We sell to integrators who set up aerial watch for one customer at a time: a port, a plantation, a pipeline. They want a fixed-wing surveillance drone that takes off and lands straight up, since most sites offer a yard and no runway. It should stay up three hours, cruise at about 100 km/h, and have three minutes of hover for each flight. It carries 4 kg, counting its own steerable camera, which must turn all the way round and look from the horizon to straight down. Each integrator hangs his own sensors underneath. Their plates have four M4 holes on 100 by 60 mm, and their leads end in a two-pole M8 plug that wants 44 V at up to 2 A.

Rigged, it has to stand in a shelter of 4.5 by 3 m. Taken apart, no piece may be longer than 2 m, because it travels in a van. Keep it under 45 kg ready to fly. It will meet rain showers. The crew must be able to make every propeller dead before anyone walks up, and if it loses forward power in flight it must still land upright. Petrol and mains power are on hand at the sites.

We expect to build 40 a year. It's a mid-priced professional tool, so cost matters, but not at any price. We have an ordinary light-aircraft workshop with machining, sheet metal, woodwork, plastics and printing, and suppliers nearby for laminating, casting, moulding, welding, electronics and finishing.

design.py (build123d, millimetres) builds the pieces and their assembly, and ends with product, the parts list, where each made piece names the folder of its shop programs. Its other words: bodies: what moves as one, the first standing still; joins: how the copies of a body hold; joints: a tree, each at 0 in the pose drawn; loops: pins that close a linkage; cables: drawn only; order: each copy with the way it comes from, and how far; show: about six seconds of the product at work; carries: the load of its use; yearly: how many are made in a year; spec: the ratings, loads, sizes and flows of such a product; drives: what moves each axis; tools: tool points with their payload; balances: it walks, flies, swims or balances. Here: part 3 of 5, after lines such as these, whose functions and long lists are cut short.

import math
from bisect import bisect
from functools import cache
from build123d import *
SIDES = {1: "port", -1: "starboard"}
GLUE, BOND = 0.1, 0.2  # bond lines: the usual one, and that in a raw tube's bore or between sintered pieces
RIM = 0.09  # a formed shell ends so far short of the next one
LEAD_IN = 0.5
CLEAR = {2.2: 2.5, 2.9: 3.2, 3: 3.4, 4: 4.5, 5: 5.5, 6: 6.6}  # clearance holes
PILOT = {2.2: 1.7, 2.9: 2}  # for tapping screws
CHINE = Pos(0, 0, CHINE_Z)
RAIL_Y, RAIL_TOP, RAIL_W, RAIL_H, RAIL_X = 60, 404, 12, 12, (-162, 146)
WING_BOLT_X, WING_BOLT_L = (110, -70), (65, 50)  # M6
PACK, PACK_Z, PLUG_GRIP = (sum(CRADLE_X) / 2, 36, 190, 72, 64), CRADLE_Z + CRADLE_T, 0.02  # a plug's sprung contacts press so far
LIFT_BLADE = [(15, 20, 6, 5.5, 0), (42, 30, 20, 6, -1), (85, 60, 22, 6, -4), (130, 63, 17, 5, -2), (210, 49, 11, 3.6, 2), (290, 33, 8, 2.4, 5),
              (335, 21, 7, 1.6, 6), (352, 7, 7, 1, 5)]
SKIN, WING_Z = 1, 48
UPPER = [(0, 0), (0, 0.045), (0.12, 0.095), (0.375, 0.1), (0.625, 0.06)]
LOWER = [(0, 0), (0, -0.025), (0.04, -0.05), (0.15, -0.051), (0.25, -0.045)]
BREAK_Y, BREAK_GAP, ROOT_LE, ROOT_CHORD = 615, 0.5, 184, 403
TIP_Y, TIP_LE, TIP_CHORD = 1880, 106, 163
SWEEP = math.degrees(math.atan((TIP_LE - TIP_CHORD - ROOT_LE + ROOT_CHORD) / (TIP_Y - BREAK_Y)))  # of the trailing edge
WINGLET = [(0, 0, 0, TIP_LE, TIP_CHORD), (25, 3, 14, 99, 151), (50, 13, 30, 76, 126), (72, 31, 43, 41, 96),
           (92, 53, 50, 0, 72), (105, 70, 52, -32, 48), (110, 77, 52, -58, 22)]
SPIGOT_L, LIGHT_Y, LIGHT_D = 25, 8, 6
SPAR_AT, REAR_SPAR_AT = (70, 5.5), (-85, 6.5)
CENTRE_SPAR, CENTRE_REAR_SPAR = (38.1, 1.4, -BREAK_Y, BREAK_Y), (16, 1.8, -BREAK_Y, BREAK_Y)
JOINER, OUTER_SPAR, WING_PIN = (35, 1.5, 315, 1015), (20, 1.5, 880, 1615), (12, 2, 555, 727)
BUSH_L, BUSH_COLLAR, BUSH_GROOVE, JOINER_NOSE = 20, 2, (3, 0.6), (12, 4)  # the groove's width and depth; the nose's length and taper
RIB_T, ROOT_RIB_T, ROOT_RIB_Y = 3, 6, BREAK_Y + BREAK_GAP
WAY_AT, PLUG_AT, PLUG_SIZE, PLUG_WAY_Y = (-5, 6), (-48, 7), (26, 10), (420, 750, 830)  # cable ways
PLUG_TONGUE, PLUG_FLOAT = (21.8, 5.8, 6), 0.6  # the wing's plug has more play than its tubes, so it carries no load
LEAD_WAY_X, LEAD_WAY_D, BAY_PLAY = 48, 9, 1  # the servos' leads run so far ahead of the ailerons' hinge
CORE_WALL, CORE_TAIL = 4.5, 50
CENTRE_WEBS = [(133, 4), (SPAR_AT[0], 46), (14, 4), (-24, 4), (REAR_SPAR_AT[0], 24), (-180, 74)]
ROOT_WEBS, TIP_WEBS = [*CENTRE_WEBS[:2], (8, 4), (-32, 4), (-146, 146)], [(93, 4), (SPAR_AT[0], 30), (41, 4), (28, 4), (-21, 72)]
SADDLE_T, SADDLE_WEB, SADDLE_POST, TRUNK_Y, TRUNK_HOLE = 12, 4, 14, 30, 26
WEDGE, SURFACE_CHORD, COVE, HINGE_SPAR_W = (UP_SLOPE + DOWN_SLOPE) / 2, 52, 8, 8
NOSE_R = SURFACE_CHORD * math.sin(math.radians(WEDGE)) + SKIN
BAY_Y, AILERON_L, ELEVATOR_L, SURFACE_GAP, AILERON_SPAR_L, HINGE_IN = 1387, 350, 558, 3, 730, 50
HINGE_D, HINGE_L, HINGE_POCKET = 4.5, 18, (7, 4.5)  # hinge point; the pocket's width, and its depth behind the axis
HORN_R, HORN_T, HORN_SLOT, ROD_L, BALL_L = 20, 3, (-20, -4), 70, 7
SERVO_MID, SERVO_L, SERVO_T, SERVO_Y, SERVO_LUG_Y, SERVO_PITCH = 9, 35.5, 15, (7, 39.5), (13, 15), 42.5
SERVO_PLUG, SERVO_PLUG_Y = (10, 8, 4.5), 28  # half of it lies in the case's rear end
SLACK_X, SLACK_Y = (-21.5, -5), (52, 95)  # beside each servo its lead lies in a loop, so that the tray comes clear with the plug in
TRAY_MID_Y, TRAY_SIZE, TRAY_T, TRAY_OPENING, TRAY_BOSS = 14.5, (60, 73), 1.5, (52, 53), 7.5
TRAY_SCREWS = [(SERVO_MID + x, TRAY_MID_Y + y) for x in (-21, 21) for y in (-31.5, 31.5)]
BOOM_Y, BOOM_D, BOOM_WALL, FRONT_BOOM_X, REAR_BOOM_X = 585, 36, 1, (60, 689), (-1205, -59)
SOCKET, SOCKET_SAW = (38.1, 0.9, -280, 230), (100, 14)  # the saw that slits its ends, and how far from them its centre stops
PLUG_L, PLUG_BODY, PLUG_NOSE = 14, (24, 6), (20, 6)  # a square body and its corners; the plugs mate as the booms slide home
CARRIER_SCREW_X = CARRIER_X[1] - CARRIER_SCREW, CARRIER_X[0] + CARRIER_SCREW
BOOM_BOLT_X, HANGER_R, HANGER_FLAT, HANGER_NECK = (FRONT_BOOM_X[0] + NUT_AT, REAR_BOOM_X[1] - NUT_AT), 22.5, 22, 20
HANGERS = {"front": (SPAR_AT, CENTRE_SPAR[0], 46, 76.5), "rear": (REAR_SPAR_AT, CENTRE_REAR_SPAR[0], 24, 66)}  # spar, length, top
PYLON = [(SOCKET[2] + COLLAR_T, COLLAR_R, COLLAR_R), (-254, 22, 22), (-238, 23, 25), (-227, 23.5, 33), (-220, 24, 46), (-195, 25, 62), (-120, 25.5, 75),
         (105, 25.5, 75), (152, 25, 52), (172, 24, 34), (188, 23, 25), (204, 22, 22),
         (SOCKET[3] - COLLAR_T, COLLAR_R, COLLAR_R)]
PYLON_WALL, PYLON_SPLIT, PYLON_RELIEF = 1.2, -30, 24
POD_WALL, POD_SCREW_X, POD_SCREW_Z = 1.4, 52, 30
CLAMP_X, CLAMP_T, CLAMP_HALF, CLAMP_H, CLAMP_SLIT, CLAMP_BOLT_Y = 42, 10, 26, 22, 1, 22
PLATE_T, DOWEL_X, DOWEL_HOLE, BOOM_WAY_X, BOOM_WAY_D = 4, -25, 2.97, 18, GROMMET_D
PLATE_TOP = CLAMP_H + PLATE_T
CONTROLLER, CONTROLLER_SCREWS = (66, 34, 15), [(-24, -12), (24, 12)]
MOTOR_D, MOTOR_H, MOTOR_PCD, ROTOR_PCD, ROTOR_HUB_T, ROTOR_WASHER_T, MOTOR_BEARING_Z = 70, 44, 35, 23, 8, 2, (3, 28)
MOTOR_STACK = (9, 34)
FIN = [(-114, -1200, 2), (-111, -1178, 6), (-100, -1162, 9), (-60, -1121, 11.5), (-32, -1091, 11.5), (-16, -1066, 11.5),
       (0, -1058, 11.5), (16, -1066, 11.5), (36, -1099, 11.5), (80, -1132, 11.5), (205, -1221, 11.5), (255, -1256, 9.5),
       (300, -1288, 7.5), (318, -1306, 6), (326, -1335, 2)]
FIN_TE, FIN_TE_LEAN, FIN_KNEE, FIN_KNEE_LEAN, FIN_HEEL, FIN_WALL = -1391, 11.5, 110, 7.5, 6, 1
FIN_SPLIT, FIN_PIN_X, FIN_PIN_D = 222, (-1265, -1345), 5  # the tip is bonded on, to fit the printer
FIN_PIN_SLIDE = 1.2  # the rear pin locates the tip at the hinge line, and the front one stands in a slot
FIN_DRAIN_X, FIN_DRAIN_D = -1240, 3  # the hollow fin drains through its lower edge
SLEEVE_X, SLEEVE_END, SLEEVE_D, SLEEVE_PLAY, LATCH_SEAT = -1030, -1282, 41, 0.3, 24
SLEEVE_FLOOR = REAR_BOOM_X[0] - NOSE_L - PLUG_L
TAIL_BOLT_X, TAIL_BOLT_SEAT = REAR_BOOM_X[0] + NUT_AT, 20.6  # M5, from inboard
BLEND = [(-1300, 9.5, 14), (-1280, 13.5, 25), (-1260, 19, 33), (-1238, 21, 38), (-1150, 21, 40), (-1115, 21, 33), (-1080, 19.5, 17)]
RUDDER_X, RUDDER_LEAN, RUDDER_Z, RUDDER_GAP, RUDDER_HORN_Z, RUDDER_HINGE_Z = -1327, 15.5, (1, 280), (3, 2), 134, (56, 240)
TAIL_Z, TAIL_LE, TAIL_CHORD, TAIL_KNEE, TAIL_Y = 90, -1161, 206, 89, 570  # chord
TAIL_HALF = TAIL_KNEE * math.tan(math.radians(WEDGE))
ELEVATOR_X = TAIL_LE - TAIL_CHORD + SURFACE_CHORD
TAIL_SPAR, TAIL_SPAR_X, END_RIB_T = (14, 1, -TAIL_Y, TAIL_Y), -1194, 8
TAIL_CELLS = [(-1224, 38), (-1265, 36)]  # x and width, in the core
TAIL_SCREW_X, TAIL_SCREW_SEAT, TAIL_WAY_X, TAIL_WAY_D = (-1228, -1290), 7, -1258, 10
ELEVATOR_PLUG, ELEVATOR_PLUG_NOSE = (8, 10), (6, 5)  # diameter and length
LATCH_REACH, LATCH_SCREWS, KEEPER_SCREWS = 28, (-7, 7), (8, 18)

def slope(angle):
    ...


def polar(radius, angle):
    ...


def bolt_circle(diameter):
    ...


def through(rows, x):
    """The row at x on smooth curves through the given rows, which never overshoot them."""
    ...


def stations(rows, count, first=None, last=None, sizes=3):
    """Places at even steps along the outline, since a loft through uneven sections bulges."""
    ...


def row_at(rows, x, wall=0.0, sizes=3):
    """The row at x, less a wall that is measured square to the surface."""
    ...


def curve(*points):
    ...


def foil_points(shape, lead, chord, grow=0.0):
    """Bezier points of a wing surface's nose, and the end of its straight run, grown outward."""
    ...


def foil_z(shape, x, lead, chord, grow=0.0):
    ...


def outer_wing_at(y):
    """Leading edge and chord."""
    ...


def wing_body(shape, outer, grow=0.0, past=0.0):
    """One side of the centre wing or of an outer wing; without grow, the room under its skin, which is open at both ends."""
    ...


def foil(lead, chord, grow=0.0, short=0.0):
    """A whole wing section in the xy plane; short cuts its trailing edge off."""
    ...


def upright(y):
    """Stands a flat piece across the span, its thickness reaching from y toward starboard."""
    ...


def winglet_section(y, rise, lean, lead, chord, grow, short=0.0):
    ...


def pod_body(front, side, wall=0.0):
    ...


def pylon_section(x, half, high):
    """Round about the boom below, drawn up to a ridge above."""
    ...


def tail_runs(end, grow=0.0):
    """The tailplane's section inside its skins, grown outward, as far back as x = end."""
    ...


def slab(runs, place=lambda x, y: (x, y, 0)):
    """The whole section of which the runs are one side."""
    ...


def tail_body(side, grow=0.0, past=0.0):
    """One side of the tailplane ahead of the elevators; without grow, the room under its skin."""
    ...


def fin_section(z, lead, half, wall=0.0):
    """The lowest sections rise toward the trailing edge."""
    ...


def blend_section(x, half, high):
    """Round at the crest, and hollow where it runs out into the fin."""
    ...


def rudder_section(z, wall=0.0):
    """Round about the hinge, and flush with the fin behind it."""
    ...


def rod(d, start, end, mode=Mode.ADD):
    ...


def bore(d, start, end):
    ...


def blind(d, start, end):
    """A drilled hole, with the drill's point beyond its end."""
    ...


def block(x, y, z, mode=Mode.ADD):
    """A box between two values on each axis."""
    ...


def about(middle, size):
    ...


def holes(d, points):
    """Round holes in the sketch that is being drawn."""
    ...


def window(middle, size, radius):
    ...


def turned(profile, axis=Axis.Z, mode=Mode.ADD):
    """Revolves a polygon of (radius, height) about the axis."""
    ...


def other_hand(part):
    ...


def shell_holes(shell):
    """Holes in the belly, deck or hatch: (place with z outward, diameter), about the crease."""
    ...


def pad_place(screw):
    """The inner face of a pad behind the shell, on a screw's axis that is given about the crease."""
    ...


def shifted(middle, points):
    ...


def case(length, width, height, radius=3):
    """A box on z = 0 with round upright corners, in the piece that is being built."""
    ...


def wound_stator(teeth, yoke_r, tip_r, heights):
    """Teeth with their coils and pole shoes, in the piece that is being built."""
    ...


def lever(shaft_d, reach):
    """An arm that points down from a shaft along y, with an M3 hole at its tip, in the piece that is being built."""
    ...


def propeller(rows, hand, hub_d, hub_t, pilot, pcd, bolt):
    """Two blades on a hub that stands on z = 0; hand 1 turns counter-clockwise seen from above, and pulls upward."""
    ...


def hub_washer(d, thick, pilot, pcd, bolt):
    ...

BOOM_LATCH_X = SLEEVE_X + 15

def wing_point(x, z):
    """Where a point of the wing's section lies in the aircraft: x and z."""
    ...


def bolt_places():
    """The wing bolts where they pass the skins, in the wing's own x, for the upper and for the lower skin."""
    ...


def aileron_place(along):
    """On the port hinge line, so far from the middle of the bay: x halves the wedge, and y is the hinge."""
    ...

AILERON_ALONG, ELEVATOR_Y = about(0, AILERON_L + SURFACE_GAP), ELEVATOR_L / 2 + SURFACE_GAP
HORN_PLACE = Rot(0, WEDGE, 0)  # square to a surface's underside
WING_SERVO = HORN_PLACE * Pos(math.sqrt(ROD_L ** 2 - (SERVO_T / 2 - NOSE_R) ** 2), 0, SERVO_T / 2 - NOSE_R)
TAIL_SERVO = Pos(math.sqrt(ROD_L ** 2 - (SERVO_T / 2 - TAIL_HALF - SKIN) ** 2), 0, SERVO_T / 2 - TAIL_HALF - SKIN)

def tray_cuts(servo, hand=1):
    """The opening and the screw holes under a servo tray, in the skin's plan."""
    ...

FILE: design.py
def skin_cuts(name):
    """What is routed out of a skin, in plan: windows (x, y, turn, length, width, corner radius) and holes (x, y, diameter)."""
    windows, rounds = [], []
    if name == "centre upper":
        rounds = [*((x, side * RAIL_Y, 13) for x in bolt_places()[0] for side in SIDES), *((SPAR_AT[0], side * BOOM_Y, 13) for side in SIDES)]
    if name == "centre lower":
        windows = [*((x, side * RAIL_Y, 0, SADDLE_POST + 4, SADDLE_T + 3, 2.5) for x in bolt_places()[1] for side in SIDES),
                   *((spar[0], side * BOOM_Y, 0, length + 3, HANGER_NECK + 3, 2.5) for spar, _, length, _ in HANGERS.values() for side in SIDES)]
        rounds = [(WAY_AT[0], side * y, TRUNK_HOLE) for y in (TRUNK_Y, BOOM_Y) for side in SIDES]
    if name.startswith("outer"):
        corner = aileron_place(0) * Pos(COVE + 0.3 - 50, 0, 0)
        windows = [(corner.position.X, corner.position.Y, -SWEEP, 100, 2 * AILERON_L + 3 * SURFACE_GAP, 2.5)]
    trays = {"outer lower": [(aileron_place(along) * WING_SERVO, 1) for along in AILERON_ALONG],
             "tail lower": [(Pos(ELEVATOR_X, side * ELEVATOR_Y, 0) * TAIL_SERVO, side) for side in SIDES]}
    for servo, hand in trays.get(name, ()):
        opening, screws = tray_cuts(servo, hand)
        windows, rounds = windows + opening, rounds + screws
    return windows, rounds


def skin_body(name, grow=0.0, past=0.0):
    where, side = name.split()
    if where == "tail":
        return tail_body(1 if side == "upper" else -1, grow, past)
    return wing_body(UPPER if side == "upper" else LOWER, where == "outer", grow, past)


@cache
def skin(name):
    windows, rounds = skin_cuts(name)
    with BuildPart() as shell:
        add(skin_body(name, SKIN))
        add(skin_body(name, 0, 1), mode=Mode.SUBTRACT)
        block((-1500, 200), (-700, 2000), (-RIM, RIM), Mode.SUBTRACT)
        if windows or rounds:
            with BuildSketch():
                for x, y, turn, length, width, radius in windows:
                    with Locations((x, y)):
                        RectangleRounded(length, width, radius, rotation=turn)
                for x, y, d in rounds:
                    with Locations((x, y)):
                        Circle(d / 2)
            extrude(amount=60, both=True, mode=Mode.SUBTRACT)
    return shell.part


def make_centre_upper_skin():
    return skin("centre upper")


def make_centre_lower_skin():
    return skin("centre lower")


def make_port_upper_skin():
    return skin("outer upper")


def make_port_lower_skin():
    return skin("outer lower")


def make_starboard_upper_skin():
    return other_hand(skin("outer upper"))


def make_starboard_lower_skin():
    return other_hand(skin("outer lower"))


def make_tail_upper_skin():
    return skin("tail upper")


def make_tail_lower_skin():
    return skin("tail lower")


def lightening(x, lead, chord):
    """A hole on the section's middle line, in the rib that is being drawn."""
    top, bottom = (foil_z(shape, x, lead, chord) for shape in (UPPER, LOWER))
    holes(round(top - bottom - 14), [(x, (top + bottom) / 2)])


@cache
def make_centre_rib():
    with BuildPart() as rib:
        with BuildSketch():
            add(Face(foil(ROOT_LE, ROOT_CHORD, -GLUE / 2, 15)))
            holes(CENTRE_SPAR[0] + 2 * GLUE, [SPAR_AT])
            holes(CENTRE_REAR_SPAR[0] + 2 * GLUE, [REAR_SPAR_AT])
            lightening(WAY_AT[0] + 10, ROOT_LE, ROOT_CHORD)
            window(PLUG_AT, [size + GLUE for size in PLUG_SIZE], 1)
            lightening(SPAR_AT[0] + 55, ROOT_LE, ROOT_CHORD)
        extrude(amount=RIB_T)
    return rib.part


@cache
def make_outer_rib_a():
    """The outer wing's root."""
    lead, chord = outer_wing_at(ROOT_RIB_Y + ROOT_RIB_T)
    with BuildPart() as rib:
        with BuildSketch():
            add(Face(foil(lead, chord, -GLUE / 4, 15)))
            holes(JOINER[0] + 2 * GLUE, [SPAR_AT])
            holes(WING_PIN[0] + 2 * GLUE, [REAR_SPAR_AT])
            window(PLUG_AT, [size + GLUE for size in PLUG_SIZE], 1)
            for x in (SPAR_AT[0] + 48, 10):
                lightening(x, lead, chord)
        extrude(amount=ROOT_RIB_T)
    return rib.part


# The cores are cut by hot wire from polystyrene foam, and the skins are bonded to them all over: no cell is wide enough for a skin to buckle

def spanwise_bore(d, at, start, end):
    bore(d, (at[0], start, at[1]), (at[0], end, at[1]))


def servo_bay(hand=1):
    """The pocket for a servo and its frame, in the core that is being built."""
    block(about(SERVO_MID, TRAY_SIZE[0] + 2 * BAY_PLAY), about(hand * TRAY_MID_Y, TRAY_SIZE[1] + 2 * BAY_PLAY), (-20, SERVO_T / 2 + BAY_PLAY), Mode.SUBTRACT)


def core_cells(*ends):
    """What the wire takes out of a wing's core; each end is its y, and its webs."""
    (near, near_webs), (far, far_webs) = ends
    with BuildPart() as cells:
        add(Solid.make_loft([upright(y) * foil(*outer_wing_at(abs(y)), -CORE_WALL, CORE_TAIL) for y in (near, far)], True))
        with BuildSketch():
            for a, b in zip(near_webs, far_webs):
                Polygon(*((x, near) for x in about(*a)), *((x, far) for x in about(*b)[::-1]), align=None)
        extrude(amount=60, both=True, mode=Mode.SUBTRACT)
    return cells.part


def make_centre_core():
    """Its windows locate saddles and hangers while the spars are threaded."""
    end = BREAK_Y - RIB_T - GLUE / 2
    with BuildPart() as core:
        with BuildSketch(Plane.XZ):
            add(Face(foil(ROOT_LE, ROOT_CHORD, -GLUE / 2, 15)))
            holes(CENTRE_SPAR[0] + 2 * GLUE, [SPAR_AT])
            holes(CENTRE_REAR_SPAR[0] + 2 * GLUE, [REAR_SPAR_AT])
        extrude(amount=end, both=True)
        add(core_cells((-BREAK_Y, CENTRE_WEBS), (BREAK_Y, CENTRE_WEBS)), mode=Mode.SUBTRACT)
        saddle = REAR_SPAR_AT[0] - CENTRE_REAR_SPAR[0] / 2 - SADDLE_WEB - 0.5, bolt_places()[0][0] + SADDLE_POST / 2 + 1
        for side in SIDES:
            block(saddle, about(side * RAIL_Y, SADDLE_T + 2 * GLUE), (-40, 60), Mode.SUBTRACT)
            for spar, _, length, _ in HANGERS.values():
                block(about(spar[0], length + 2 * GLUE), about(side * BOOM_Y, HANGER_NECK + 2 * GLUE), (-40, 60), Mode.SUBTRACT)
            for y in (TRUNK_Y, BOOM_Y):
                bore(TRUNK_HOLE, (WAY_AT[0], side * y, -40), (WAY_AT[0], side * y, WAY_AT[1]))
            block((PLUG_AT[0] - PLUG_SIZE[0] / 2 - 1, WAY_AT[0]), (side * PLUG_WAY_Y[0], side * end), about(PLUG_AT[1], PLUG_SIZE[1] + 2), Mode.SUBTRACT)
    return core.part


def lead_way(y, x=0.0, z=0.0):
    """A point of the way that runs beside the ailerons' hinge line, at about that y."""
    return (aileron_place(y - BAY_Y) * Pos(LEAD_WAY_X + x, 0, z)).position


@cache
def make_port_core():
    root, tip = ROOT_RIB_Y + ROOT_RIB_T + GLUE / 2, TIP_Y - SPIGOT_L - GLUE
    with BuildPart() as core:
        add(Solid.make_loft([upright(y) * foil(*outer_wing_at(y), -GLUE / 2, 15) for y in (root, tip)], True))
        add(core_cells((BREAK_Y, ROOT_WEBS), (TIP_Y, TIP_WEBS)), mode=Mode.SUBTRACT)
        for (d, _, _, end), at in ((JOINER, SPAR_AT), (OUTER_SPAR, SPAR_AT), (WING_PIN, REAR_SPAR_AT)):
            spanwise_bore(d + 2 * GLUE, at, root, end + BUSH_COLLAR + 1)
        bore(LEAD_WAY_D + 2, (PLUG_AT[0] + 3, PLUG_WAY_Y[1] - 5, PLUG_AT[1]), lead_way(PLUG_WAY_Y[2] + 8, -4))
        bore(LEAD_WAY_D, lead_way(PLUG_WAY_Y[2] - 20), lead_way(TIP_Y))
        with Locations(aileron_place(0)):
            block((-100, COVE + HINGE_SPAR_W + GLUE), about(0, AILERON_SPAR_L + 1), (-30, 30), Mode.SUBTRACT)
            for y in HINGE_SPARS["aileron"][1]:
                bore(HINGE_D + 1, (0, y, 0), (HINGE_L + 1, y, 0))
        with Locations(*[aileron_place(along) * WING_SERVO for along in AILERON_ALONG]):
            servo_bay()
            block((SLACK_X[0] - 4, SLACK_X[1] + 4), (SERVO_PLUG_Y - 4, SLACK_Y[1] + 4), (-20, SERVO_T / 2 + BAY_PLAY), Mode.SUBTRACT)
    return core.part


def make_starboard_core():
    return other_hand(make_port_core())


@cache
def make_wing_socket():
    """Six poles, which float in it; it mates as the outer wing slides home."""
    width, height, length = PLUG_TONGUE
    with BuildPart() as socket:
        case(*PLUG_SIZE, 14, 1)
        block(about(0, width + 2 * PLUG_FLOAT), about(0, height + 2 * PLUG_FLOAT), (0, length + 1), Mode.SUBTRACT)
        chamfer(socket.faces().sort_by(Axis.Z)[0].inner_wires()[0].edges(), LEAD_IN)
    return socket.part


@cache
def make_wing_plug():
    width, height, length = PLUG_TONGUE
    with BuildPart() as plug:
        case(*PLUG_SIZE, 12, 1)
        block(about(0, width), about(0, height), (-length, 0))
        chamfer(plug.edges().group_by(Axis.Z)[0], 2 * LEAD_IN)
    return plug.part


SADDLE_TOPS = [RAIL_TOP - RAIL_H + length for length in WING_BOLT_L]


def saddle_blank():
    """Upright in the aircraft: a ring round each spar, a post for each wing bolt, and a web between them."""
    front, rear = wing_point(*SPAR_AT), wing_point(*REAR_SPAR_AT)
    with BuildSketch() as profile:
        for middle, spar in ((front, CENTRE_SPAR), (rear, CENTRE_REAR_SPAR)):
            with Locations(middle):
                Circle(spar[0] / 2 + SADDLE_WEB - (spar is CENTRE_SPAR))
        for x, top in zip(WING_BOLT_X, SADDLE_TOPS):
            with Locations((x, (top + RAIL_TOP) / 2)):
                Rectangle(SADDLE_POST, top - RAIL_TOP)
        Polygon((WING_BOLT_X[1], 416), (front[0], 419), (WING_BOLT_X[0], 424), (WING_BOLT_X[0], 448), (front[0], 450),
                (front[0] - 24, 440), (front[0] - 44, 423), (WING_BOLT_X[1], 423), align=None)
        holes(CENTRE_SPAR[0] + 2 * GLUE, [front])
        holes(CENTRE_REAR_SPAR[0] + 2 * GLUE, [rear])
    return profile.sketch

@cache
def make_wing_saddle():
    with BuildPart() as saddle:
        extrude(saddle_blank(), SADDLE_T, dir=(0, 0, 1))
        for x, top in zip(WING_BOLT_X, SADDLE_TOPS):
            bore(CLEAR[6], (x, RAIL_TOP, SADDLE_T / 2), (x, top, SADDLE_T / 2))
    return saddle.part


def hanger_profile(name):
    """Across the boom: a ring with a flat for the bolt's head, and a neck that reaches into the wing."""
    with BuildSketch() as profile:
        Circle(HANGER_R)
        Rectangle(HANGER_NECK, HANGERS[name][3], align=(Align.CENTER, Align.MIN))
        fillet([v for v in profile.vertices() if 0 < v.Y < HANGER_R], 6.5)
        split(bisect_by=Plane.XZ.offset(HANGER_FLAT), keep=Keep.BOTTOM)
    return profile.sketch


def hanger(name):
    """Bonded on a spar and round the boom's socket; z runs along the boom from the spar's axis."""
    (x, z), spar_d, length, top = HANGERS[name]
    bolt = BOOM_BOLT_X[name == "rear"] - x
    with BuildPart() as ring:
        with BuildSketch():
            add(hanger_profile(name))
            holes(SOCKET[0] + 2 * GLUE, [(0, 0)])
        extrude(amount=length / 2, both=True)
        bore(spar_d + 2 * GLUE, (-HANGER_R, WING_Z + z, 0), (HANGER_R, WING_Z + z, 0))
        bore(CLEAR[5], (0, -HANGER_R, bolt), (0, 0, bolt))
        if name == "front":  # the screw that locks the outer wing
            bore(CLEAR[5], (0, top, 0), (0, WING_Z + z, 0))
            bore(5, (0, WING_Z + z, 0), (0, 0, 0))
    return ring.part


@cache
def make_front_hanger():
    return hanger("front")


@cache
def make_rear_hanger():
    return hanger("rear")


@cache
def whole_pylon():
    """The fairing between socket and wing; it is made in two lengths, to fit the printer"""
    ends = PYLON[0][0], PYLON[-1][0]
    with BuildSketch(Plane.XZ) as wing:
        with BuildLine():
            *nose, edge = [(x, WING_Z + z) for x, z in foil_points(LOWER, ROOT_LE, ROOT_CHORD, SKIN + GLUE)]
            Bezier(*nose)
            Polyline(nose[-1], edge, (ends[0], edge[1]), (ends[0], 100), (nose[0][0], 100), nose[0])
        make_face()
    with BuildPart() as pylon:
        add(Solid.make_loft([pylon_section(*row_at(PYLON, x, 0, 2)) for x in stations(PYLON, 56, sizes=2)]))
        add(Solid.make_loft([pylon_section(*row_at(PYLON[4:9], x, PYLON_WALL, 2)) for x in stations(PYLON[4:9], 24, -205, 148, 2)]), mode=Mode.SUBTRACT)
        bore(SOCKET[0] + 2 * GLUE, (ends[0] - 1, 0, 0), (ends[1] + 1, 0, 0))
        extrude(wing.sketch, 40, both=True, mode=Mode.SUBTRACT)
        for x in BOOM_BOLT_X:
            bore(11, (x, 0, -40), (x, 0, 0))
        for x in CARRIER_SCREW_X:
            bore(8, (x, 0, -40), (x, 0, 0))
        for x, inward in zip(ends, SIDES):  # the socket's slit ends stay free
            bore(SOCKET[0] + 1, (x - inward, 0, 0), (x + inward * PYLON_RELIEF, 0, 0))
    return pylon.part


def pylon_length(keep):
    with BuildPart() as length:
        add(whole_pylon())
        split(bisect_by=Plane.YZ.offset(PYLON_SPLIT), keep=keep)
    return length.part


@cache
def make_front_pylon():
    return pylon_length(Keep.TOP)


@cache
def make_rear_pylon():
    return pylon_length(Keep.BOTTOM)


@cache
def make_port_winglet():
    """Hollow, with a spigot that is bonded between the skins."""
    spigot = [(y, 0, 0, *outer_wing_at(TIP_Y + y)) for y in (-SPIGOT_L, 0)]
    with BuildPart() as winglet:
        add(Solid.make_loft([winglet_section(*row, SKIN) for row in WINGLET]))
        add(Solid.make_loft([winglet_section(y, 0, 0, *outer_wing_at(TIP_Y), -GLUE / 2, 12) for y, *_ in spigot], True))
        room = [(-SPIGOT_L - 1, *WINGLET[0][1:]), *WINGLET[:4]]
        add(Solid.make_loft([winglet_section(*row, -1.3, 20) for row in room], True), mode=Mode.SUBTRACT)
        bore(LIGHT_D + GLUE, (TIP_LE - 14, LIGHT_Y, 1), (TIP_LE + 5, LIGHT_Y, 1))
    return winglet.part


def make_starboard_winglet():
    return other_hand(make_port_winglet())


@cache
def make_light():
    with BuildPart() as light:
        rod(LIGHT_D, (0, 0, -6), (0, 0, 4))
        fillet(light.edges().sort_by(Axis.Z)[-1], LIGHT_D / 2 - 0.3)
    return light.part


# Control surfaces, about their hinge, with y along it

def hinge_places(length):
    return about(0, length - 2 * HINGE_IN)


def wedge_section():
    """Round about the hinge, with flat faces to an edge as thick as the wing's."""
    touch, edge = polar(NOSE_R, 90 + WEDGE), (-SURFACE_CHORD - SKIN * math.sin(math.radians(WEDGE)), polar(SKIN, WEDGE)[0])
    a, b, c, d = touch, edge, (edge[0], -edge[1]), (touch[0], -touch[1])
    return Face(Wire([curve(a, b), curve(b, c), curve(c, d), Edge.make_three_point_arc(d, (NOSE_R, 0), a)]))


def hinge_seat(y):
    """The pocket for a hinge's knuckle and the hole for its shank, in the surface that is being built."""
    with BuildSketch(Plane(HORN_PLACE)) as pocket:
        with Locations((10 - HINGE_POCKET[1], y)):
            RectangleRounded(20, HINGE_POCKET[0], 1.6)
    extrude(pocket.sketch, 10, both=True, mode=Mode.SUBTRACT)
    blind(HINGE_D + GLUE, (0, y, 0), (-HINGE_L - 1, y, 0))


def horn_slot(top):
    with BuildSketch(Plane(HORN_PLACE * Pos(0, 0, -10))) as slot:
        with Locations((sum(HORN_SLOT) / 2, 0)):
            SlotOverall(HORN_SLOT[1] - HORN_SLOT[0], HORN_T + GLUE)
    extrude(slot.sketch, 10 + top, mode=Mode.SUBTRACT)


HORN_SLOT_TOP = 10


def surface(length):
    with BuildPart() as flap:
        extrude(Plane.XZ * wedge_section(), length / 2, both=True)
        for y in hinge_places(length):
            hinge_seat(y)
        horn_slot(HORN_SLOT_TOP)
    return flap.part


@cache
def make_aileron():
    return surface(AILERON_L)


@cache
def make_elevator():
    return surface(ELEVATOR_L)


HINGE_SPAR_SECTION = [(x, side * ((SURFACE_CHORD + x) * slope(WEDGE) - GLUE / 2))
                      for x, side in ((COVE, -1), (COVE + HINGE_SPAR_W, -1), (COVE + HINGE_SPAR_W, 1), (COVE, 1))]
HINGE_SPARS = {"aileron": (AILERON_SPAR_L, [middle + y for middle in AILERON_ALONG for y in hinge_places(AILERON_L)]),
               "elevator": (2 * TAIL_Y, [side * ELEVATOR_Y + y for side in SIDES for y in hinge_places(ELEVATOR_L)])}


def hinge_spar(name):
    """A bevelled strip that closes the skins ahead of the surfaces and takes their hinges."""
    length, hinges = HINGE_SPARS[name]
    with BuildPart() as spar:
        with BuildSketch(Plane.XZ):
            Polygon(*HINGE_SPAR_SECTION, align=None)
        extrude(amount=length / 2, both=True)
        for y in hinges:
            bore(HINGE_D + GLUE, (0, y, 0), (HINGE_L, y, 0))
    return spar.part


@cache
def make_aileron_spar():
    return hinge_spar("aileron")


def make_elevator_spar():
    return hinge_spar("elevator")


@cache
def make_hinge_eye():
    with BuildPart() as eye:
        rod(5.4, (0, -1.1, 0), (0, 1.1, 0))
        block((0, 4), (-1.1, 1.1), (-1.5, 1.5))
        turned([(0, 3.5), (HINGE_D / 2, 3.5), (HINGE_D / 2, HINGE_L - 1), (1.2, HINGE_L), (0, HINGE_L)], Axis.X)
        bore(1.7, (0, -2, 0), (0, 2, 0))
    return eye.part


@cache
def make_hinge_fork():
    with BuildPart() as fork:
        rod(5.4, (0, -2.6, 0), (0, 2.6, 0))
        block((-4.2, 0), (-2.6, 2.6), (-1.5, 1.5))
        block((-3, 3), (-1.2, 1.2), (-3, 3), Mode.SUBTRACT)
        rod(1.6, (0, -2, 0), (0, 2, 0))
        turned([(0, -3.5), (HINGE_D / 2, -3.5), (HINGE_D / 2, 1 - HINGE_L), (1.2, -HINGE_L), (0, -HINGE_L)], Axis.X)
    return fork.part


@cache
def make_horn():
    """Its tongue is bonded in the surface's slot; the origin lies on the hinge."""
    back, front = HORN_SLOT[0] + HORN_T / 2, HORN_SLOT[1] - HORN_T / 2
    with BuildPart() as horn:
        with BuildSketch():
            Polygon((back - 4, -NOSE_R), (-2.6, -HORN_R - 3), (3.9, -HORN_R + 0.8), (0, -NOSE_R), (front, -NOSE_R), (front, 1), (back, 1),
                    (back, -NOSE_R), align=None)
            with Locations((0, -HORN_R)):
                Circle(4.2)
            holes(3, [(0, -HORN_R)])
        extrude(amount=HORN_T)
    return horn.part


SERVO_REAR = SERVO_MID - SERVO_L / 2


@cache
def make_servo():
    with BuildPart() as servo:
        block(about(SERVO_MID, SERVO_L), SERVO_Y, about(0, SERVO_T))
        fillet(servo.edges().filter_by(Axis.Y), 1.5)
        block(about(SERVO_MID, SERVO_PITCH + 6.5), SERVO_LUG_Y, about(0, SERVO_T - 2))
        rod(12, (0, 4.2, 0), (0, SERVO_Y[0], 0))
        bore(6.05, (0, 0, 0), (0, 14.1, 0))
        for x in about(SERVO_MID, SERVO_PITCH):
            bore(CLEAR[2.2], (x, SERVO_LUG_Y[0], 0), (x, SERVO_LUG_Y[1], 0))
        block(about(SERVO_REAR, SERVO_PLUG[0]), about(SERVO_PLUG_Y, SERVO_PLUG[1]), about(0, SERVO_PLUG[2]), Mode.SUBTRACT)
    return servo.part


@cache
def make_servo_plug():
    length, width, height = SERVO_PLUG
    with BuildPart() as plug:
        Box(length, width + 2 * PLUG_GRIP, height + 2 * PLUG_GRIP)
        chamfer(plug.edges().group_by(Axis.X)[-1], LEAD_IN)
    return plug.part


@cache
def make_servo_arm():
    """The output shaft, with its arm on the 25-tooth spline."""
    with BuildPart() as arm:
        lever(6, 14)
    return arm.part


@cache
def make_pushrod():
    """An M3 rod with a ball socket at each end."""
    with BuildPart() as pushrod:
        rod(3, (0, 0, 0), (-ROD_L, 0, 0))
        for x, way in ((0, -1), (-ROD_L, 1)):
            rod(8.4, (x, -1.8, 0), (x, 1.8, 0))
            rod(5, (x + 3.6 * way, 0, 0), (x + 16 * way, 0, 0))
            with Locations((x, 0, 0)):
                Sphere(3.05, rotation=(90, 0, 0), mode=Mode.SUBTRACT)
    return pushrod.part


@cache
def make_link_ball():
    with BuildPart() as ball:
        Sphere(3)
        rod(4.4, (0, 0, -BALL_L / 2), (0, 0, BALL_L / 2))
        bore(3.1, (0, 0, -BALL_L), (0, 0, BALL_L))
    return ball.part


def fairing_section(x, depth, wall=0.0):
    """Over the servo's arm and the pushrod's end."""
    half, top, middle = 9.2 - wall, -SERVO_T / 2 - 0.5 + 2 * wall, -3.8
    points = [(half, top), (half, -depth * 0.95 + wall), (half * 0.9, -depth + wall), (0, -depth + wall)]
    right, left = ([(x, middle + side * y, z) for y, z in points] for side in (1, -1))
    return Wire([curve(*right), curve(*left[::-1]), curve(left[0], right[0])])


@cache
def make_port_servo_tray():
    """Carries the servo on two posts and covers its bay; it comes off with four screws."""
    rear, front = about(SERVO_MID, TRAY_SIZE[0])
    with BuildPart() as tray:
        with BuildSketch(Plane.XY.offset(-SERVO_T / 2)):
            with Locations((SERVO_MID, TRAY_MID_Y)):
                RectangleRounded(*TRAY_SIZE, 4)
            holes(CLEAR[2.2], TRAY_SCREWS)
        extrude(amount=-TRAY_T)
        add(Solid.make_loft([fairing_section(x, depth) for x, depth in ((rear, 28), (-6, 28), (10, 26), (25, 19), (front - 0.5, 9.6))]))
        add(Solid.make_loft([fairing_section(x, depth, 1) for x, depth in ((rear - 1, 28), (-6, 28), (10, 26), (24, 19.3))]), mode=Mode.SUBTRACT)
        for x in about(SERVO_MID, SERVO_PITCH):
            block(about(x, 6.6), (SERVO_LUG_Y[1], SERVO_LUG_Y[1] + 8), (-SERVO_T / 2, 4))
            bore(PILOT[2.2], (x, SERVO_LUG_Y[1], 0), (x, SERVO_LUG_Y[1] + 8, 0))
    return tray.part


@cache
def make_starboard_servo_tray():
    return other_hand(make_port_servo_tray())


@cache
def make_servo_frame():
    """Bonded inside the skin, round the servo's bay."""
    screws = shifted((-SERVO_MID, -TRAY_MID_Y), TRAY_SCREWS)
    with BuildPart() as ring:
        with BuildSketch():
            RectangleRounded(TRAY_SIZE[0], TRAY_SIZE[1], 4)
            window((0, 0), TRAY_OPENING, 3)
        extrude(amount=2)
        for x, y in screws:
            rod(6.5, (x, y, 0), (x, y, TRAY_BOSS))
            bore(PILOT[2.2], (x, y, 0), (x, y, TRAY_BOSS))
    return ring.part


# Tail

def tail_section(short=0.0):
    """Inside the skins, as far as the elevators' spar, with the holes for spar and leads."""
    with BuildSketch() as inside:
        add(Face(slab(tail_runs(ELEVATOR_X + COVE + HINGE_SPAR_W + short, -GLUE / 2))))
        holes(TAIL_SPAR[0] + 2 * GLUE, [(TAIL_SPAR_X, 0)])
        holes(TAIL_WAY_D, [(TAIL_WAY_X, 0)])
    return inside.sketch


def make_tail_core():
    end = TAIL_Y - END_RIB_T - GLUE
    with BuildPart() as core:
        with BuildSketch(Plane.XZ):
            add(tail_section(GLUE))
            for x, width in TAIL_CELLS:
                window((x, 0), (width, 2 * (TAIL_HALF - CORE_WALL)), 4)
        extrude(amount=end, both=True)
        for side in SIDES:
            with Locations(Pos(ELEVATOR_X, side * ELEVATOR_Y, 0) * TAIL_SERVO):
                servo_bay(side)
        for y in HINGE_SPARS["elevator"][1]:
            bore(HINGE_D + 1, (ELEVATOR_X, y, 0), (ELEVATOR_X + HINGE_L + 1, y, 0))
    return core.part


@cache
def make_tail_end_rib():
    with BuildPart() as rib:
        with BuildSketch():
            add(tail_section())
            holes(4, [(x, 0) for x in TAIL_SCREW_X])
        extrude(amount=END_RIB_T)
    return rib.part


@cache
def make_elevator_socket():
    """Bonded in the end rib, with its face on z = 0."""
    across, deep = ELEVATOR_PLUG_NOSE
    with BuildPart() as socket:
        rod(TAIL_WAY_D - GLUE, (0, 0, 0), (0, 0, -END_RIB_T))
        chamfer(socket.edges().filter_by(GeomType.CIRCLE), LEAD_IN)
        bore(across, (0, 0, 0), (0, 0, -deep - 1))
    return socket.part


@cache
def make_elevator_plug():
    """Its lead has slack in the fin; it is drawn out and plugged in before the fin is screwed on."""
    (d, length), (across, deep) = ELEVATOR_PLUG, ELEVATOR_PLUG_NOSE
    with BuildPart() as plug:
        rod(d, (0, 0, 0), (0, 0, length))
        rod(across, (0, 0, 0), (0, 0, -deep))
        chamfer(plug.edges().filter_by(GeomType.CIRCLE).sort_by(Axis.Z)[0], LEAD_IN)
    return plug.part


def rudder_place(z, side=1):
    """On the rudder's hinge: x square to it, and z outboard, so that the servo lies inboard."""
    return Plane((RUDDER_X - z * slope(RUDDER_LEAN), 0, z), x_dir=(1, 0, slope(RUDDER_LEAN)), z_dir=(0, side, 0)).location


RUDDER_HINGES = [(RUDDER_HORN_Z - z) / polar(1, RUDDER_LEAN)[0] for z in RUDDER_HINGE_Z]  # along the port hinge, from the horn


def rudder_bay(cove, more=0.0):
    """What lies behind that distance from the hinge, between the rudder's ends."""
    low, high = RUDDER_Z[0] - more, RUDDER_Z[1] + more
    ahead = lambda z: RUDDER_X - z * slope(RUDDER_LEAN) + cove / polar(1, RUDDER_LEAN)[0]
    outline = Face(Wire.make_polygon([(ahead(low), -20, low), (ahead(high), -20, high), (-1500, -20, high), (-1500, -20, low)]))
    return Solid.extrude(outline, (0, 40, 0))


@cache
def whole_fin():
    """Hollow, with the boom's sleeve, the tailplane's seat and the rudder servo's bay."""
    hinge, face = rudder_place(RUDDER_HORN_Z), TAIL_Y - BOOM_Y
    tray = hinge * TAIL_SERVO
    with BuildPart() as room:
        add(Solid.make_loft([fin_section(*row_at(FIN, z, FIN_WALL, 2), FIN_WALL) for z in stations(FIN, 32, -96, 310, 2)]))
        block((-1500, -1000), (-20, 20), about(FIN_SPLIT, 4), Mode.SUBTRACT)
        rod(SLEEVE_D - 0.6, (SLEEVE_X, 0, 0), (SLEEVE_END + 25, 0, 0), Mode.SUBTRACT)
        add(rudder_bay(COVE + 2, 2), mode=Mode.SUBTRACT)
        for x in TAIL_SCREW_X:
            bore(13, (x, -20, TAIL_Z), (x, 20, TAIL_Z))
        with Locations(hinge):
            for y in RUDDER_HINGES:
                block((0, HINGE_L + 3), about(y, 10), (-20, 20), Mode.SUBTRACT)
        with Locations(tray):
            block(about(SERVO_MID, TRAY_SIZE[0] + 4), about(-TRAY_MID_Y, TRAY_SIZE[1] + 4), (-20, -SERVO_T / 2 + 2), Mode.SUBTRACT)
            for x, y in TRAY_SCREWS:
                bore(6.5, (x, -y, -20), (x, -y, 20))
    with BuildPart() as fin:
        add(Solid.make_loft([fin_section(*row_at(FIN, z, 0, 2)) for z in stations(FIN, 44, sizes=2)]))
        with BuildSketch(Plane.XZ):
            with BuildLine():
                Polyline((SLEEVE_END, 0), (SLEEVE_X, 0), (SLEEVE_X, SLEEVE_D / 2), (SLEEVE_END + 45, SLEEVE_D / 2))
                Bezier((SLEEVE_END + 45, SLEEVE_D / 2), (SLEEVE_END, SLEEVE_D / 2), (SLEEVE_END, 0))
            make_face()
        revolve(axis=Axis.X)
        add(Solid.make_loft([blend_section(*through(BLEND, x)) for x in stations(BLEND, 20, sizes=2)]))
        block((BOOM_LATCH_X - LATCH_REACH - KEEPER_SCREWS[1] - 5, BOOM_LATCH_X - LATCH_REACH + 5), (0, LATCH_SEAT), (-4.5, 4.5))
        extrude(Pos(0, face, TAIL_Z) * Rot(90, 0, 0) * Face(slab(tail_runs(ELEVATOR_X + COVE, SKIN))), -face - 2, dir=(0, 1, 0))
        add(room.part, mode=Mode.SUBTRACT)
        add(rudder_bay(COVE), mode=Mode.SUBTRACT)
        r = (BOOM_D + SLEEVE_PLAY) / 2
        turned([(0, SLEEVE_X), (r + 0.8, SLEEVE_X), (r, SLEEVE_X - 0.8), (r, SLEEVE_FLOOR + PLUG_L), (11, SLEEVE_FLOOR + PLUG_L), (11, SLEEVE_END + 28),
                (0, SLEEVE_END + 28)], Axis.X, Mode.SUBTRACT)
        with BuildSketch(Plane.YZ.offset(SLEEVE_FLOOR)):
            RectangleRounded(PLUG_BODY[0] + GLUE, PLUG_BODY[0] + GLUE, PLUG_BODY[1])
        extrude(amount=PLUG_L, mode=Mode.SUBTRACT)
        bore(CLEAR[5], (TAIL_BOLT_X, 0, 0), (TAIL_BOLT_X, -30, 0))
        bore(11, (TAIL_BOLT_X, -TAIL_BOLT_SEAT, 0), (TAIL_BOLT_X, -30, 0))
        bore(12, (SLEEVE_FLOOR - 16, 0, -30), (SLEEVE_FLOOR - 16, 0, 30))  # for the leads, and to let the powder out
        for x in KEEPER_SCREWS:
            bore(PILOT[2.2], (BOOM_LATCH_X - LATCH_REACH - x, 10, 0), (BOOM_LATCH_X - LATCH_REACH - x, 30, 0))
        bore(8, *((sum(FIN_PIN_X) / 2, 0, z) for z in about(FIN_SPLIT, 6)))
        bore(TAIL_WAY_D, (TAIL_WAY_X, face, TAIL_Z), (TAIL_WAY_X, 0, TAIL_Z))
        for x in TAIL_SCREW_X:
            bore(CLEAR[4], (x, -20, TAIL_Z), (x, 20, TAIL_Z))
            bore(8.2, (x, TAIL_SCREW_SEAT, TAIL_Z), (x, 20, TAIL_Z))
        with Locations(hinge):
            for y in RUDDER_HINGES:
                bore(HINGE_D + GLUE, (0, y, 0), (HINGE_L + 1, y, 0))
        with Locations(tray):
            block(about(SERVO_MID, TRAY_SIZE[0] + 0.6), about(-TRAY_MID_Y, TRAY_SIZE[1] + 0.6), (-SERVO_T, -SERVO_T / 2), Mode.SUBTRACT)
            block(about(SERVO_MID, TRAY_OPENING[0]), about(-TRAY_MID_Y, TRAY_OPENING[1]), (-SERVO_T, SERVO_T / 2 + 0.5), Mode.SUBTRACT)
            for x, y in TRAY_SCREWS:
                bore(PILOT[2.2], (x, -y, -SERVO_T), (x, -y, 2))
    return fin.part


@cache
def make_port_fin():
    with BuildPart() as fin:
        add(whole_fin())
        split(bisect_by=Plane.XY.offset(FIN_SPLIT), keep=Keep.BOTTOM)
        front, rear = FIN_PIN_X
        bore(FIN_PIN_D + 2 * GLUE, (rear, 0, FIN_SPLIT), (rear, 0, FIN_SPLIT - 3))
        with BuildSketch(Plane.XY.offset(FIN_SPLIT)):
            with Locations((front, 0)):
                SlotCenterToCenter(FIN_PIN_SLIDE, FIN_PIN_D + 2 * GLUE)
        extrude(amount=-3, mode=Mode.SUBTRACT)
        bore(FIN_DRAIN_D, (FIN_DRAIN_X, 0, FIN[0][0]), (FIN_DRAIN_X, 0, -SLEEVE_D))
    return fin.part


def make_starboard_fin():
    return other_hand(make_port_fin())


@cache
def make_fin_tip():
    with BuildPart() as tip:
        add(whole_fin())
        split(bisect_by=Plane.XY.offset(FIN_SPLIT))
        for x in FIN_PIN_X:
            turned([(0, 0), (FIN_PIN_D / 2, 0), (FIN_PIN_D / 2, -4), (FIN_PIN_D / 2 - 1, -5), (0, -5)], Axis((x, 0, FIN_SPLIT), (0, 0, 1)))
    return tip.part


@cache
def make_port_rudder():
    """Built about its hinge at the horn; hollow, with powder holes in its ends."""
    own = rudder_place(RUDDER_HORN_Z).inverse()
    low, high = RUDDER_Z[0] + RUDDER_GAP[0], RUDDER_Z[1] - RUDDER_GAP[1]
    with BuildPart() as room:
        add(own * Solid.make_loft([rudder_section(z, 1) for z in (low + 2, FIN[10][0], high - 2)], True))
        for y in (0, *RUDDER_HINGES):
            block((-HINGE_L - 4, 10), about(y, 11), (-10, 10), Mode.SUBTRACT)
    with BuildPart() as rudder:
        add(own * Solid.make_loft([rudder_section(z) for z in (low, FIN[10][0], high)], True))
        add(room.part, mode=Mode.SUBTRACT)
        with Locations(own):
            for z in (low, high):
                bore(4.5, (RUDDER_X - z * slope(RUDDER_LEAN) - 5, 0, z - 4), (RUDDER_X - z * slope(RUDDER_LEAN) - 5, 0, z + 4))
        for y in RUDDER_HINGES:
            hinge_seat(y)
        horn_slot(1.5)
        with Locations(HORN_PLACE):
            block((HORN_SLOT[0] - 4, 4), about(0, HORN_T + GLUE), (-12, -NOSE_R), Mode.SUBTRACT)
    return rudder.part


def make_starboard_rudder():
    return other_hand(make_port_rudder())


# Lift pods, about the point of the boom's axis under the motor

CLAMP_BOLTS = [(a * CLAMP_X, b * CLAMP_BOLT_Y) for a in SIDES for b in SIDES]
POD_SCREWS = [(side * POD_SCREW_X, 0) for side in SIDES]


def pod_half(front, side):
    with BuildPart() as room:
        add(pod_body(front, side, POD_WALL))
        for x, _ in POD_SCREWS:
            bore(9.5, (x, 0, side * PLATE_TOP), (x, 0, side * 50))
    with BuildPart() as half:
        add(pod_body(front, side))
        add(room.part, mode=Mode.SUBTRACT)
        if side > 0:
            bore(MOTOR_D + 3, (0, 0, 10), (0, 0, 50))
        else:  # the controller's fins stand out in the rotor's wash, and rain drains past them
            block(about(0, CONTROLLER[0] + 2), about(0, CONTROLLER[1] + 2), (-50, -10), Mode.SUBTRACT)
        for x, _ in POD_SCREWS:
            bore(CLEAR[3], (x, 0, 0), (x, 0, side * 50))
            bore(6.3, (x, 0, side * POD_SCREW_Z), (x, 0, side * 50))
    return half.part


@cache
def make_front_pod_top():
    return pod_half(True, 1)


@cache
def make_front_pod_bottom():
    return pod_half(True, -1)


@cache
def make_rear_pod_top():
    return pod_half(False, 1)


@cache
def make_rear_pod_bottom():
    return pod_half(False, -1)


@cache
def make_boom_clamp():
    """A slit collar; the bolt across the slit draws it shut on the boom."""
    with BuildPart() as clamp:
        block(about(0, 2 * CLAMP_HALF), about(0, 2 * CLAMP_H), about(0, CLAMP_T))
        Hole(BOOM_D / 2)
        block((0, CLAMP_HALF), about(0, CLAMP_SLIT), about(0, CLAMP_T), Mode.SUBTRACT)
        for x in about(0, 2 * CLAMP_BOLT_Y):
            bore(CLEAR[3], (x, -CLAMP_H, 0), (x, CLAMP_H, 0))
    return clamp.part


def pod_plate(clear, tapped, plain=()):
    with BuildPart() as plate:
        with BuildSketch() as outline:
            corner = [(POD_SCREW_X + 5, 8), (CLAMP_X + CLAMP_T / 2, CLAMP_HALF + 1)]
            Polygon(*[(a * x, b * y) for a, b in ((1, 1), (-1, 1), (-1, -1), (1, -1)) for x, y in corner[::a * b]], align=None)
            fillet(outline.vertices(), 3)
            for d, points in (*clear, (3, tapped), *plain):
                holes(d, points)
        extrude(amount=PLATE_T)
    return plate.part


@cache
def make_motor_plate():
    """Four M4 on the motor's circle of 35; the dowel is pressed in a reamed hole."""
    return pod_plate([(CLEAR[3], CLAMP_BOLTS), (CLEAR[4], bolt_circle(MOTOR_PCD))], POD_SCREWS,
                     [(16, [(0, 0)]), (DOWEL_HOLE, [(DOWEL_X, 0)]), (14, [(-DOWEL_X + 4, 0)])])


@cache
def make_cooling_plate():
    return pod_plate([(CLEAR[3], CONTROLLER_SCREWS)], CLAMP_BOLTS + POD_SCREWS, [(32, [(0, 0)]), (18, [(-x * 1.25, y * 0.5) for x, y in CONTROLLER_SCREWS])])


@cache
def make_speed_controller():
    """Hangs from z = 0, fins down."""
    length, width, height = CONTROLLER
    with BuildPart() as controller:
        case(length, width, -height, 2)
        for k in range(-3, 4):
            block(about(0, length + 2), about(4.2 * k, 2.4), (-height, 4 - height), Mode.SUBTRACT)
        for x, y in CONTROLLER_SCREWS:
            bore(3, (x, y, 0), (x, y, -6))
    return controller.part


@cache
def make_motor_stator():
    """Base, bearing tube and 24 wound teeth."""
    top = MOTOR_STACK[1]
    with BuildPart() as stator:
        turned([(0, 0), (30, 0), (31, 1), (31, 4), (22, 7), (13, 7), (13, top), (0, top)])
        wound_stator(24, 19, 30.5, MOTOR_STACK)
        bore(18, (0, 0, 0), (0, 0, top))
        bore(22, (0, 0, 0), (0, 0, MOTOR_BEARING_Z[0] + 6))
        bore(22, (0, 0, MOTOR_BEARING_Z[1]), (0, 0, top))
        for x, y in bolt_circle(MOTOR_PCD):
            bore(4, (x, y, 0), (x, y, 7))
    return stator.part


@cache
def make_motor_bell():
    """The can with its magnet ring, the spokes, the propeller's seat and the shaft."""
    r, (low, top) = MOTOR_D / 2, MOTOR_STACK
    with BuildPart() as bell:
        turned([(0, 1), (6.5, 1), (6.5, 3), (5, 3), (5, top), (6.5, top), (6.5, top + 2), (r - 2, top + 2), (r - 2, top), (r - 4, top), (r - 4, low),
                (r - 2, low), (r - 2, 7), (r, 7), (r, MOTOR_H - 5), (r - 1.5, MOTOR_H - 3.5), (17, MOTOR_H - 2.5), (16, MOTOR_H), (5, MOTOR_H),
                (5, MOTOR_H + ROTOR_HUB_T), (0, MOTOR_H + ROTOR_HUB_T)])
        for k in range(8):
            bore(11, (*polar(25, 45 * k), top + 1), (*polar(25, 45 * k), MOTOR_H))
        for x, y in bolt_circle(ROTOR_PCD):
            bore(3, (x, y, MOTOR_H), (x, y, top + 2))
    return bell.part


@cache
def make_motor_bearing():
    """6900: 10 x 22 x 6."""
    with BuildPart() as bearing:
        turned([(5.01, 0), (6.9, 0), (6.9, 0.5), (9.1, 0.5), (9.1, 0), (11, 0), (11, 6), (9.1, 6), (9.1, 5.5), (6.9, 5.5), (6.9, 6), (5.01, 6)])
    return bearing.part


@cache
def make_left_rotor():
    return propeller(LIFT_BLADE, 1, 36, ROTOR_HUB_T, 10, ROTOR_PCD, 3)


@cache
def make_right_rotor():
    return other_hand(make_left_rotor())


@cache
def make_rotor_washer():
    return hub_washer(32, ROTOR_WASHER_T, 10, ROTOR_PCD, 3)


# Standard parts

HEADS = {"ISO4762": {2: (3.8, 2), 3: (5.5, 3), 5: (8.5, 5), 6: (10, 6)}, "ISO7380": {3: (5.7, 1.65), 4: (7.6, 2.2), 5: (9.5, 2.75)},
         "TAPPING": {2.2: (4.2, 1.8), 2.9: (5.5, 2.4)}}


@cache
def make_screw(standard, d, length):
    across, high = HEADS[standard][d]
    crown = ([(across / 2, 0.9 * high), (0.45 * across, high)] if standard == "ISO4762"
             else [(across / 2, 0.15 * high), (0.45 * across, 0.4 * high), (0.22 * across, high)])
    point = [(0.1 * d, -length), (d / 2, 0.8 * d - length)] if standard == "TAPPING" else [(0.38 * d, -length), (d / 2, 0.12 * d - length)]
    with BuildPart() as screw:
        turned([(0, -length), *point, (d / 2, 0), (across / 2, 0), *crown, (0, high)])
        with BuildSketch(Plane.XY.offset(high)):
            RegularPolygon(d * (0.4 if standard == "ISO4762" else 0.3), 6, major_radius=False)
        extrude(amount=-0.55 * high, mode=Mode.SUBTRACT)
    return screw.part


def nut(d, flats, high, collar=0.0):
    with BuildPart() as hexagon:
        with BuildSketch():
            RegularPolygon(flats / 2, 6, major_radius=False)
        extrude(amount=high)
        if collar:
            rod(flats - 0.6, (0, 0, high), (0, 0, high + collar))
        bore(d, (0, 0, 0), (0, 0, high + collar))
    return hexagon.part


@cache
def make_lock_nut():
    return nut(5, 8, 4.7, 1.5)


@cache
def make_washer():
    with BuildPart() as washer:
        turned([(2.65, 0), (5, 0), (5, 1), (2.65, 1)])
    return washer.part


@cache
def make_dowel():
    with BuildPart() as dowel:
        rod(3, (0, 0, 0), (0, 0, 10))
        chamfer(dowel.edges().filter_by(GeomType.CIRCLE), 0.3)
    return dowel.part


# Where each copy sits, how it is held, and when it goes in
# Every screw in a metal thread goes in with medium thread locker. Glue is epoxy, on faces that are masked from paint.

PLACES, JOINS, ORDER, JOINTS, LOOPS, DRIVES, BODIES = {}, [], [], [], [], [], {"airframe": []}
UP, DOWN, AHEAD, AFT, PORT = (0, 0, 1), (0, 0, -1), (1, 0, 0), (-1, 0, 0), (0, 1, 0)
WORLD, OVER = Location(), Rot(180, 0, 0)
SCREWS = {"M2x6 cap screw": ("ISO4762", 2, 6), "M3x6 button screw": ("ISO7380", 3, 6), "M3x8 button screw": ("ISO7380", 3, 8),
          "M3x10 button screw": ("ISO7380", 3, 10),
          "M3x16 button screw": ("ISO7380", 3, 16), "M3x55 cap screw": ("ISO4762", 3, 55), "M4x10 button screw": ("ISO7380", 4, 10),
          "M4x12 button screw": ("ISO7380", 4, 12), "M4x30 button screw": ("ISO7380", 4, 30),
          "M5x16 button screw": ("ISO7380", 5, 16), "M5x55 button screw": ("ISO7380", 5, 55),
          "M5x16 cap screw": ("ISO4762", 5, 16), "M5x35 cap screw": ("ISO4762", 5, 35), "M6x50 cap screw": ("ISO4762", 6, 50),
          "M6x65 cap screw": ("ISO4762", 6, 65), "Tapping screw": ("TAPPING", 2.2, 6.5), "Long tapping screw": ("TAPPING", 2.2, 9.5),
          "Tray screw": ("TAPPING", 2.9, 9.5)}


def spot(place, local=(0, 0, 0)):
    return [round(v, 3) for v in (place * Pos(local)).position]


def way(place, local=UP):
    return [round(v, 5) for v in (place * Pos(local)).position - place.position]


def facing(origin, z, x=None):
    return Plane(origin, x_dir=x, z_dir=z).location


def mirrored(place, side):
    """A port place, taken over to that side."""
    plane, turn = Plane(place), lambda v: (v.X, side * v.Y, v.Z)
    return facing(turn(plane.origin), turn(plane.z_dir), turn(plane.x_dir))


def put(piece, place, body="airframe"):
    PLACES.setdefault(piece, []).append(place)
    name = f"{piece}-{len(PLACES[piece])}"
    if body != "airframe":
        BODIES.setdefault(body, []).append(name)
    return name


def step(names, direction=None, travel=30):
    names = [names] if isinstance(names, str) else list(names)
    return {"put": names, "from": list(direction), "travel": travel} if direction else {"put": names}


def moved(names, *path):
    """A step of several straight moves, listed from the place outward."""
    return {**step(names), "path": [list(move) for move in path]}


def screws(piece, places, body="airframe"):
    """The step that drives screws which all point the same way."""
    return step([put(piece, place, body) for place in places], way(places[0]), SCREWS[piece][2] + 2)


def group(name, *steps):
    ORDER.append({"group": name, "steps": list(steps)})
    return "@" + name


def glue(first, *others):
    JOINS.extend([first, other, "glue"] for other in others)


def hinge(name, on, moves, place, axis, limits=None):
    JOINTS.append({"name": name, "type": "hinge", "on": on, "moves": moves, "at": spot(place), "axis": way(place, axis),
                   **({"range": list(limits)} if limits else {})})


def drive(joint, by, rated, peak, speed):
    DRIVES.append({"joint": joint, "by": list(by), "rated": rated, "peak": peak, "speed": speed, "brake": False})


def linkage(name, case, arm_place, horn_place, hand, limit, fixing="Tapping screw"):
    """A servo's arm and a horn of the same length, joined by a pushrod: servo and rod as a group, the steps that screw it on and plug it in,
    and the step that hooks the rod on."""
    turn = WORLD if hand > 0 else Rot(0, 0, 180)
    servo, arm = put("Servo", case * (WORLD if hand > 0 else OVER)), put("Servo arm", arm_place * turn, name + " arm")
    ends = [place * Pos(0, -hand * (HORN_T + BALL_L) / 2, -HORN_R) * Rot(90 * hand, 0, 0) for place in (arm_place, horn_place)]
    along = ends[0].position - ends[1].position
    link = put("Pushrod", facing(ends[0].position, along.cross(Vector(way(arm_place, PORT))), along), name + " rod")
    balls = [put("Link ball", end, body) for end, body in zip(ends, (name + " arm", name))]
    hinge(name, "airframe", name, horn_place, PORT, (-limit, limit))
    hinge(name + " arm", "airframe", name + " arm", arm_place, PORT)
    hinge(name + " rod", name + " arm", name + " rod", ends[0], UP)  # both ends are ball links, which only turn in one plane
    LOOPS.append({"between": [name + " rod", name], "at": spot(ends[1]), "axis": way(ends[1])})
    drive(name, (servo, arm), 1.2, 2.1, 400)
    first, second = (screws("M3x10 button screw", [end * Pos(0, 0, BALL_L / 2)], body) for end, body in zip(ends, (name + " arm", name)))
    lugs = screws(fixing, [case * Pos(x, hand * SERVO_LUG_Y[0], 0) * Rot(90 * hand, 0, 0) for x in about(SERVO_MID, SERVO_PITCH)])
    lead = put("Servo plug", case * Pos(SERVO_REAR, hand * SERVO_PLUG_Y, 0))
    JOINS.append([lead, servo, "press"])
    plugged = moved(lead, way(case, (-SERVO_PLUG[0] / 2 - 1, 0, 0)), way(case, (0, hand * 80, 0)))
    return group(name + " servo", step([servo, arm]), step([link, *balls], way(ends[0]), 10), first), [lugs, plugged], second

def control(name, piece, at, hinges, servo, hand, limit, seats, in_skin=None):
    """A control surface with its hinges, horn and servo: the surface as a group, the steps that fit the servo, and the frame that the tray needs."""
    flap, horn = put(piece, at, name), put("Horn", at * HORN_PLACE * upright(HORN_T / 2), name)
    forks, eyes = ([put(part, at * Pos(0, y, 0), body) for y in hinges] for part, body in (("Hinge fork", name), ("Hinge eye", "airframe")))
    glue(flap, horn, *forks)
    JOINS.extend([seat, eye, "glue"] for seat, eye in zip(seats, eyes))
    hung = group(name, step(flap), step(horn, way(at * HORN_PLACE, DOWN), 12), *(step(pair, way(at, AHEAD), 26) for pair in zip(forks, eyes)))
    case = at * servo
    tray = put(f"{SIDES[hand].title()} servo tray", case)
    built, lugs, hook = linkage(name, case, at * Pos(servo.position) * HORN_PLACE, at * HORN_PLACE, hand, limit)
    loaded = group(name + " tray", step(tray), step(built, way(case), 40), *lugs)
    fixings = screws("Long tapping screw", [case * Pos(x, hand * y, -SERVO_T / 2 - TRAY_T) * OVER for x, y in TRAY_SCREWS])
    ring = None
    if in_skin:
        ring = put("Servo frame", case * Pos(SERVO_MID, hand * TRAY_MID_Y, SKIN + GLUE / 2 - SERVO_T / 2))
        glue(ring, in_skin)
    return hung, [step(loaded, way(case, DOWN), 25), fixings, hook], ring


def latch(base, keeper):
    """The steps that fit a draw latch and its keeper."""
    return [step([put("Latch", base), put("Latch loop", base), put("Keeper", keeper)], way(base), 12),
            screws("Tapping screw", [base * Pos(x, 0, 1) for x in LATCH_SCREWS]),
            screws("Tapping screw", [keeper * Pos(x, 0, 1) for x in KEEPER_SCREWS])]


def pads(shell, kind):
    """The steps that bond a pad behind each tapping screw in a shell."""
    places = [CHINE * pad_place(place) for place, d in shell_holes(kind) if d == PILOT[2.2]]
    copies = [put("Screw pad", place) for place in places]
    glue(shell, *copies)
    return [step(pad, way(place, DOWN), 10) for pad, place in zip(copies, places)]
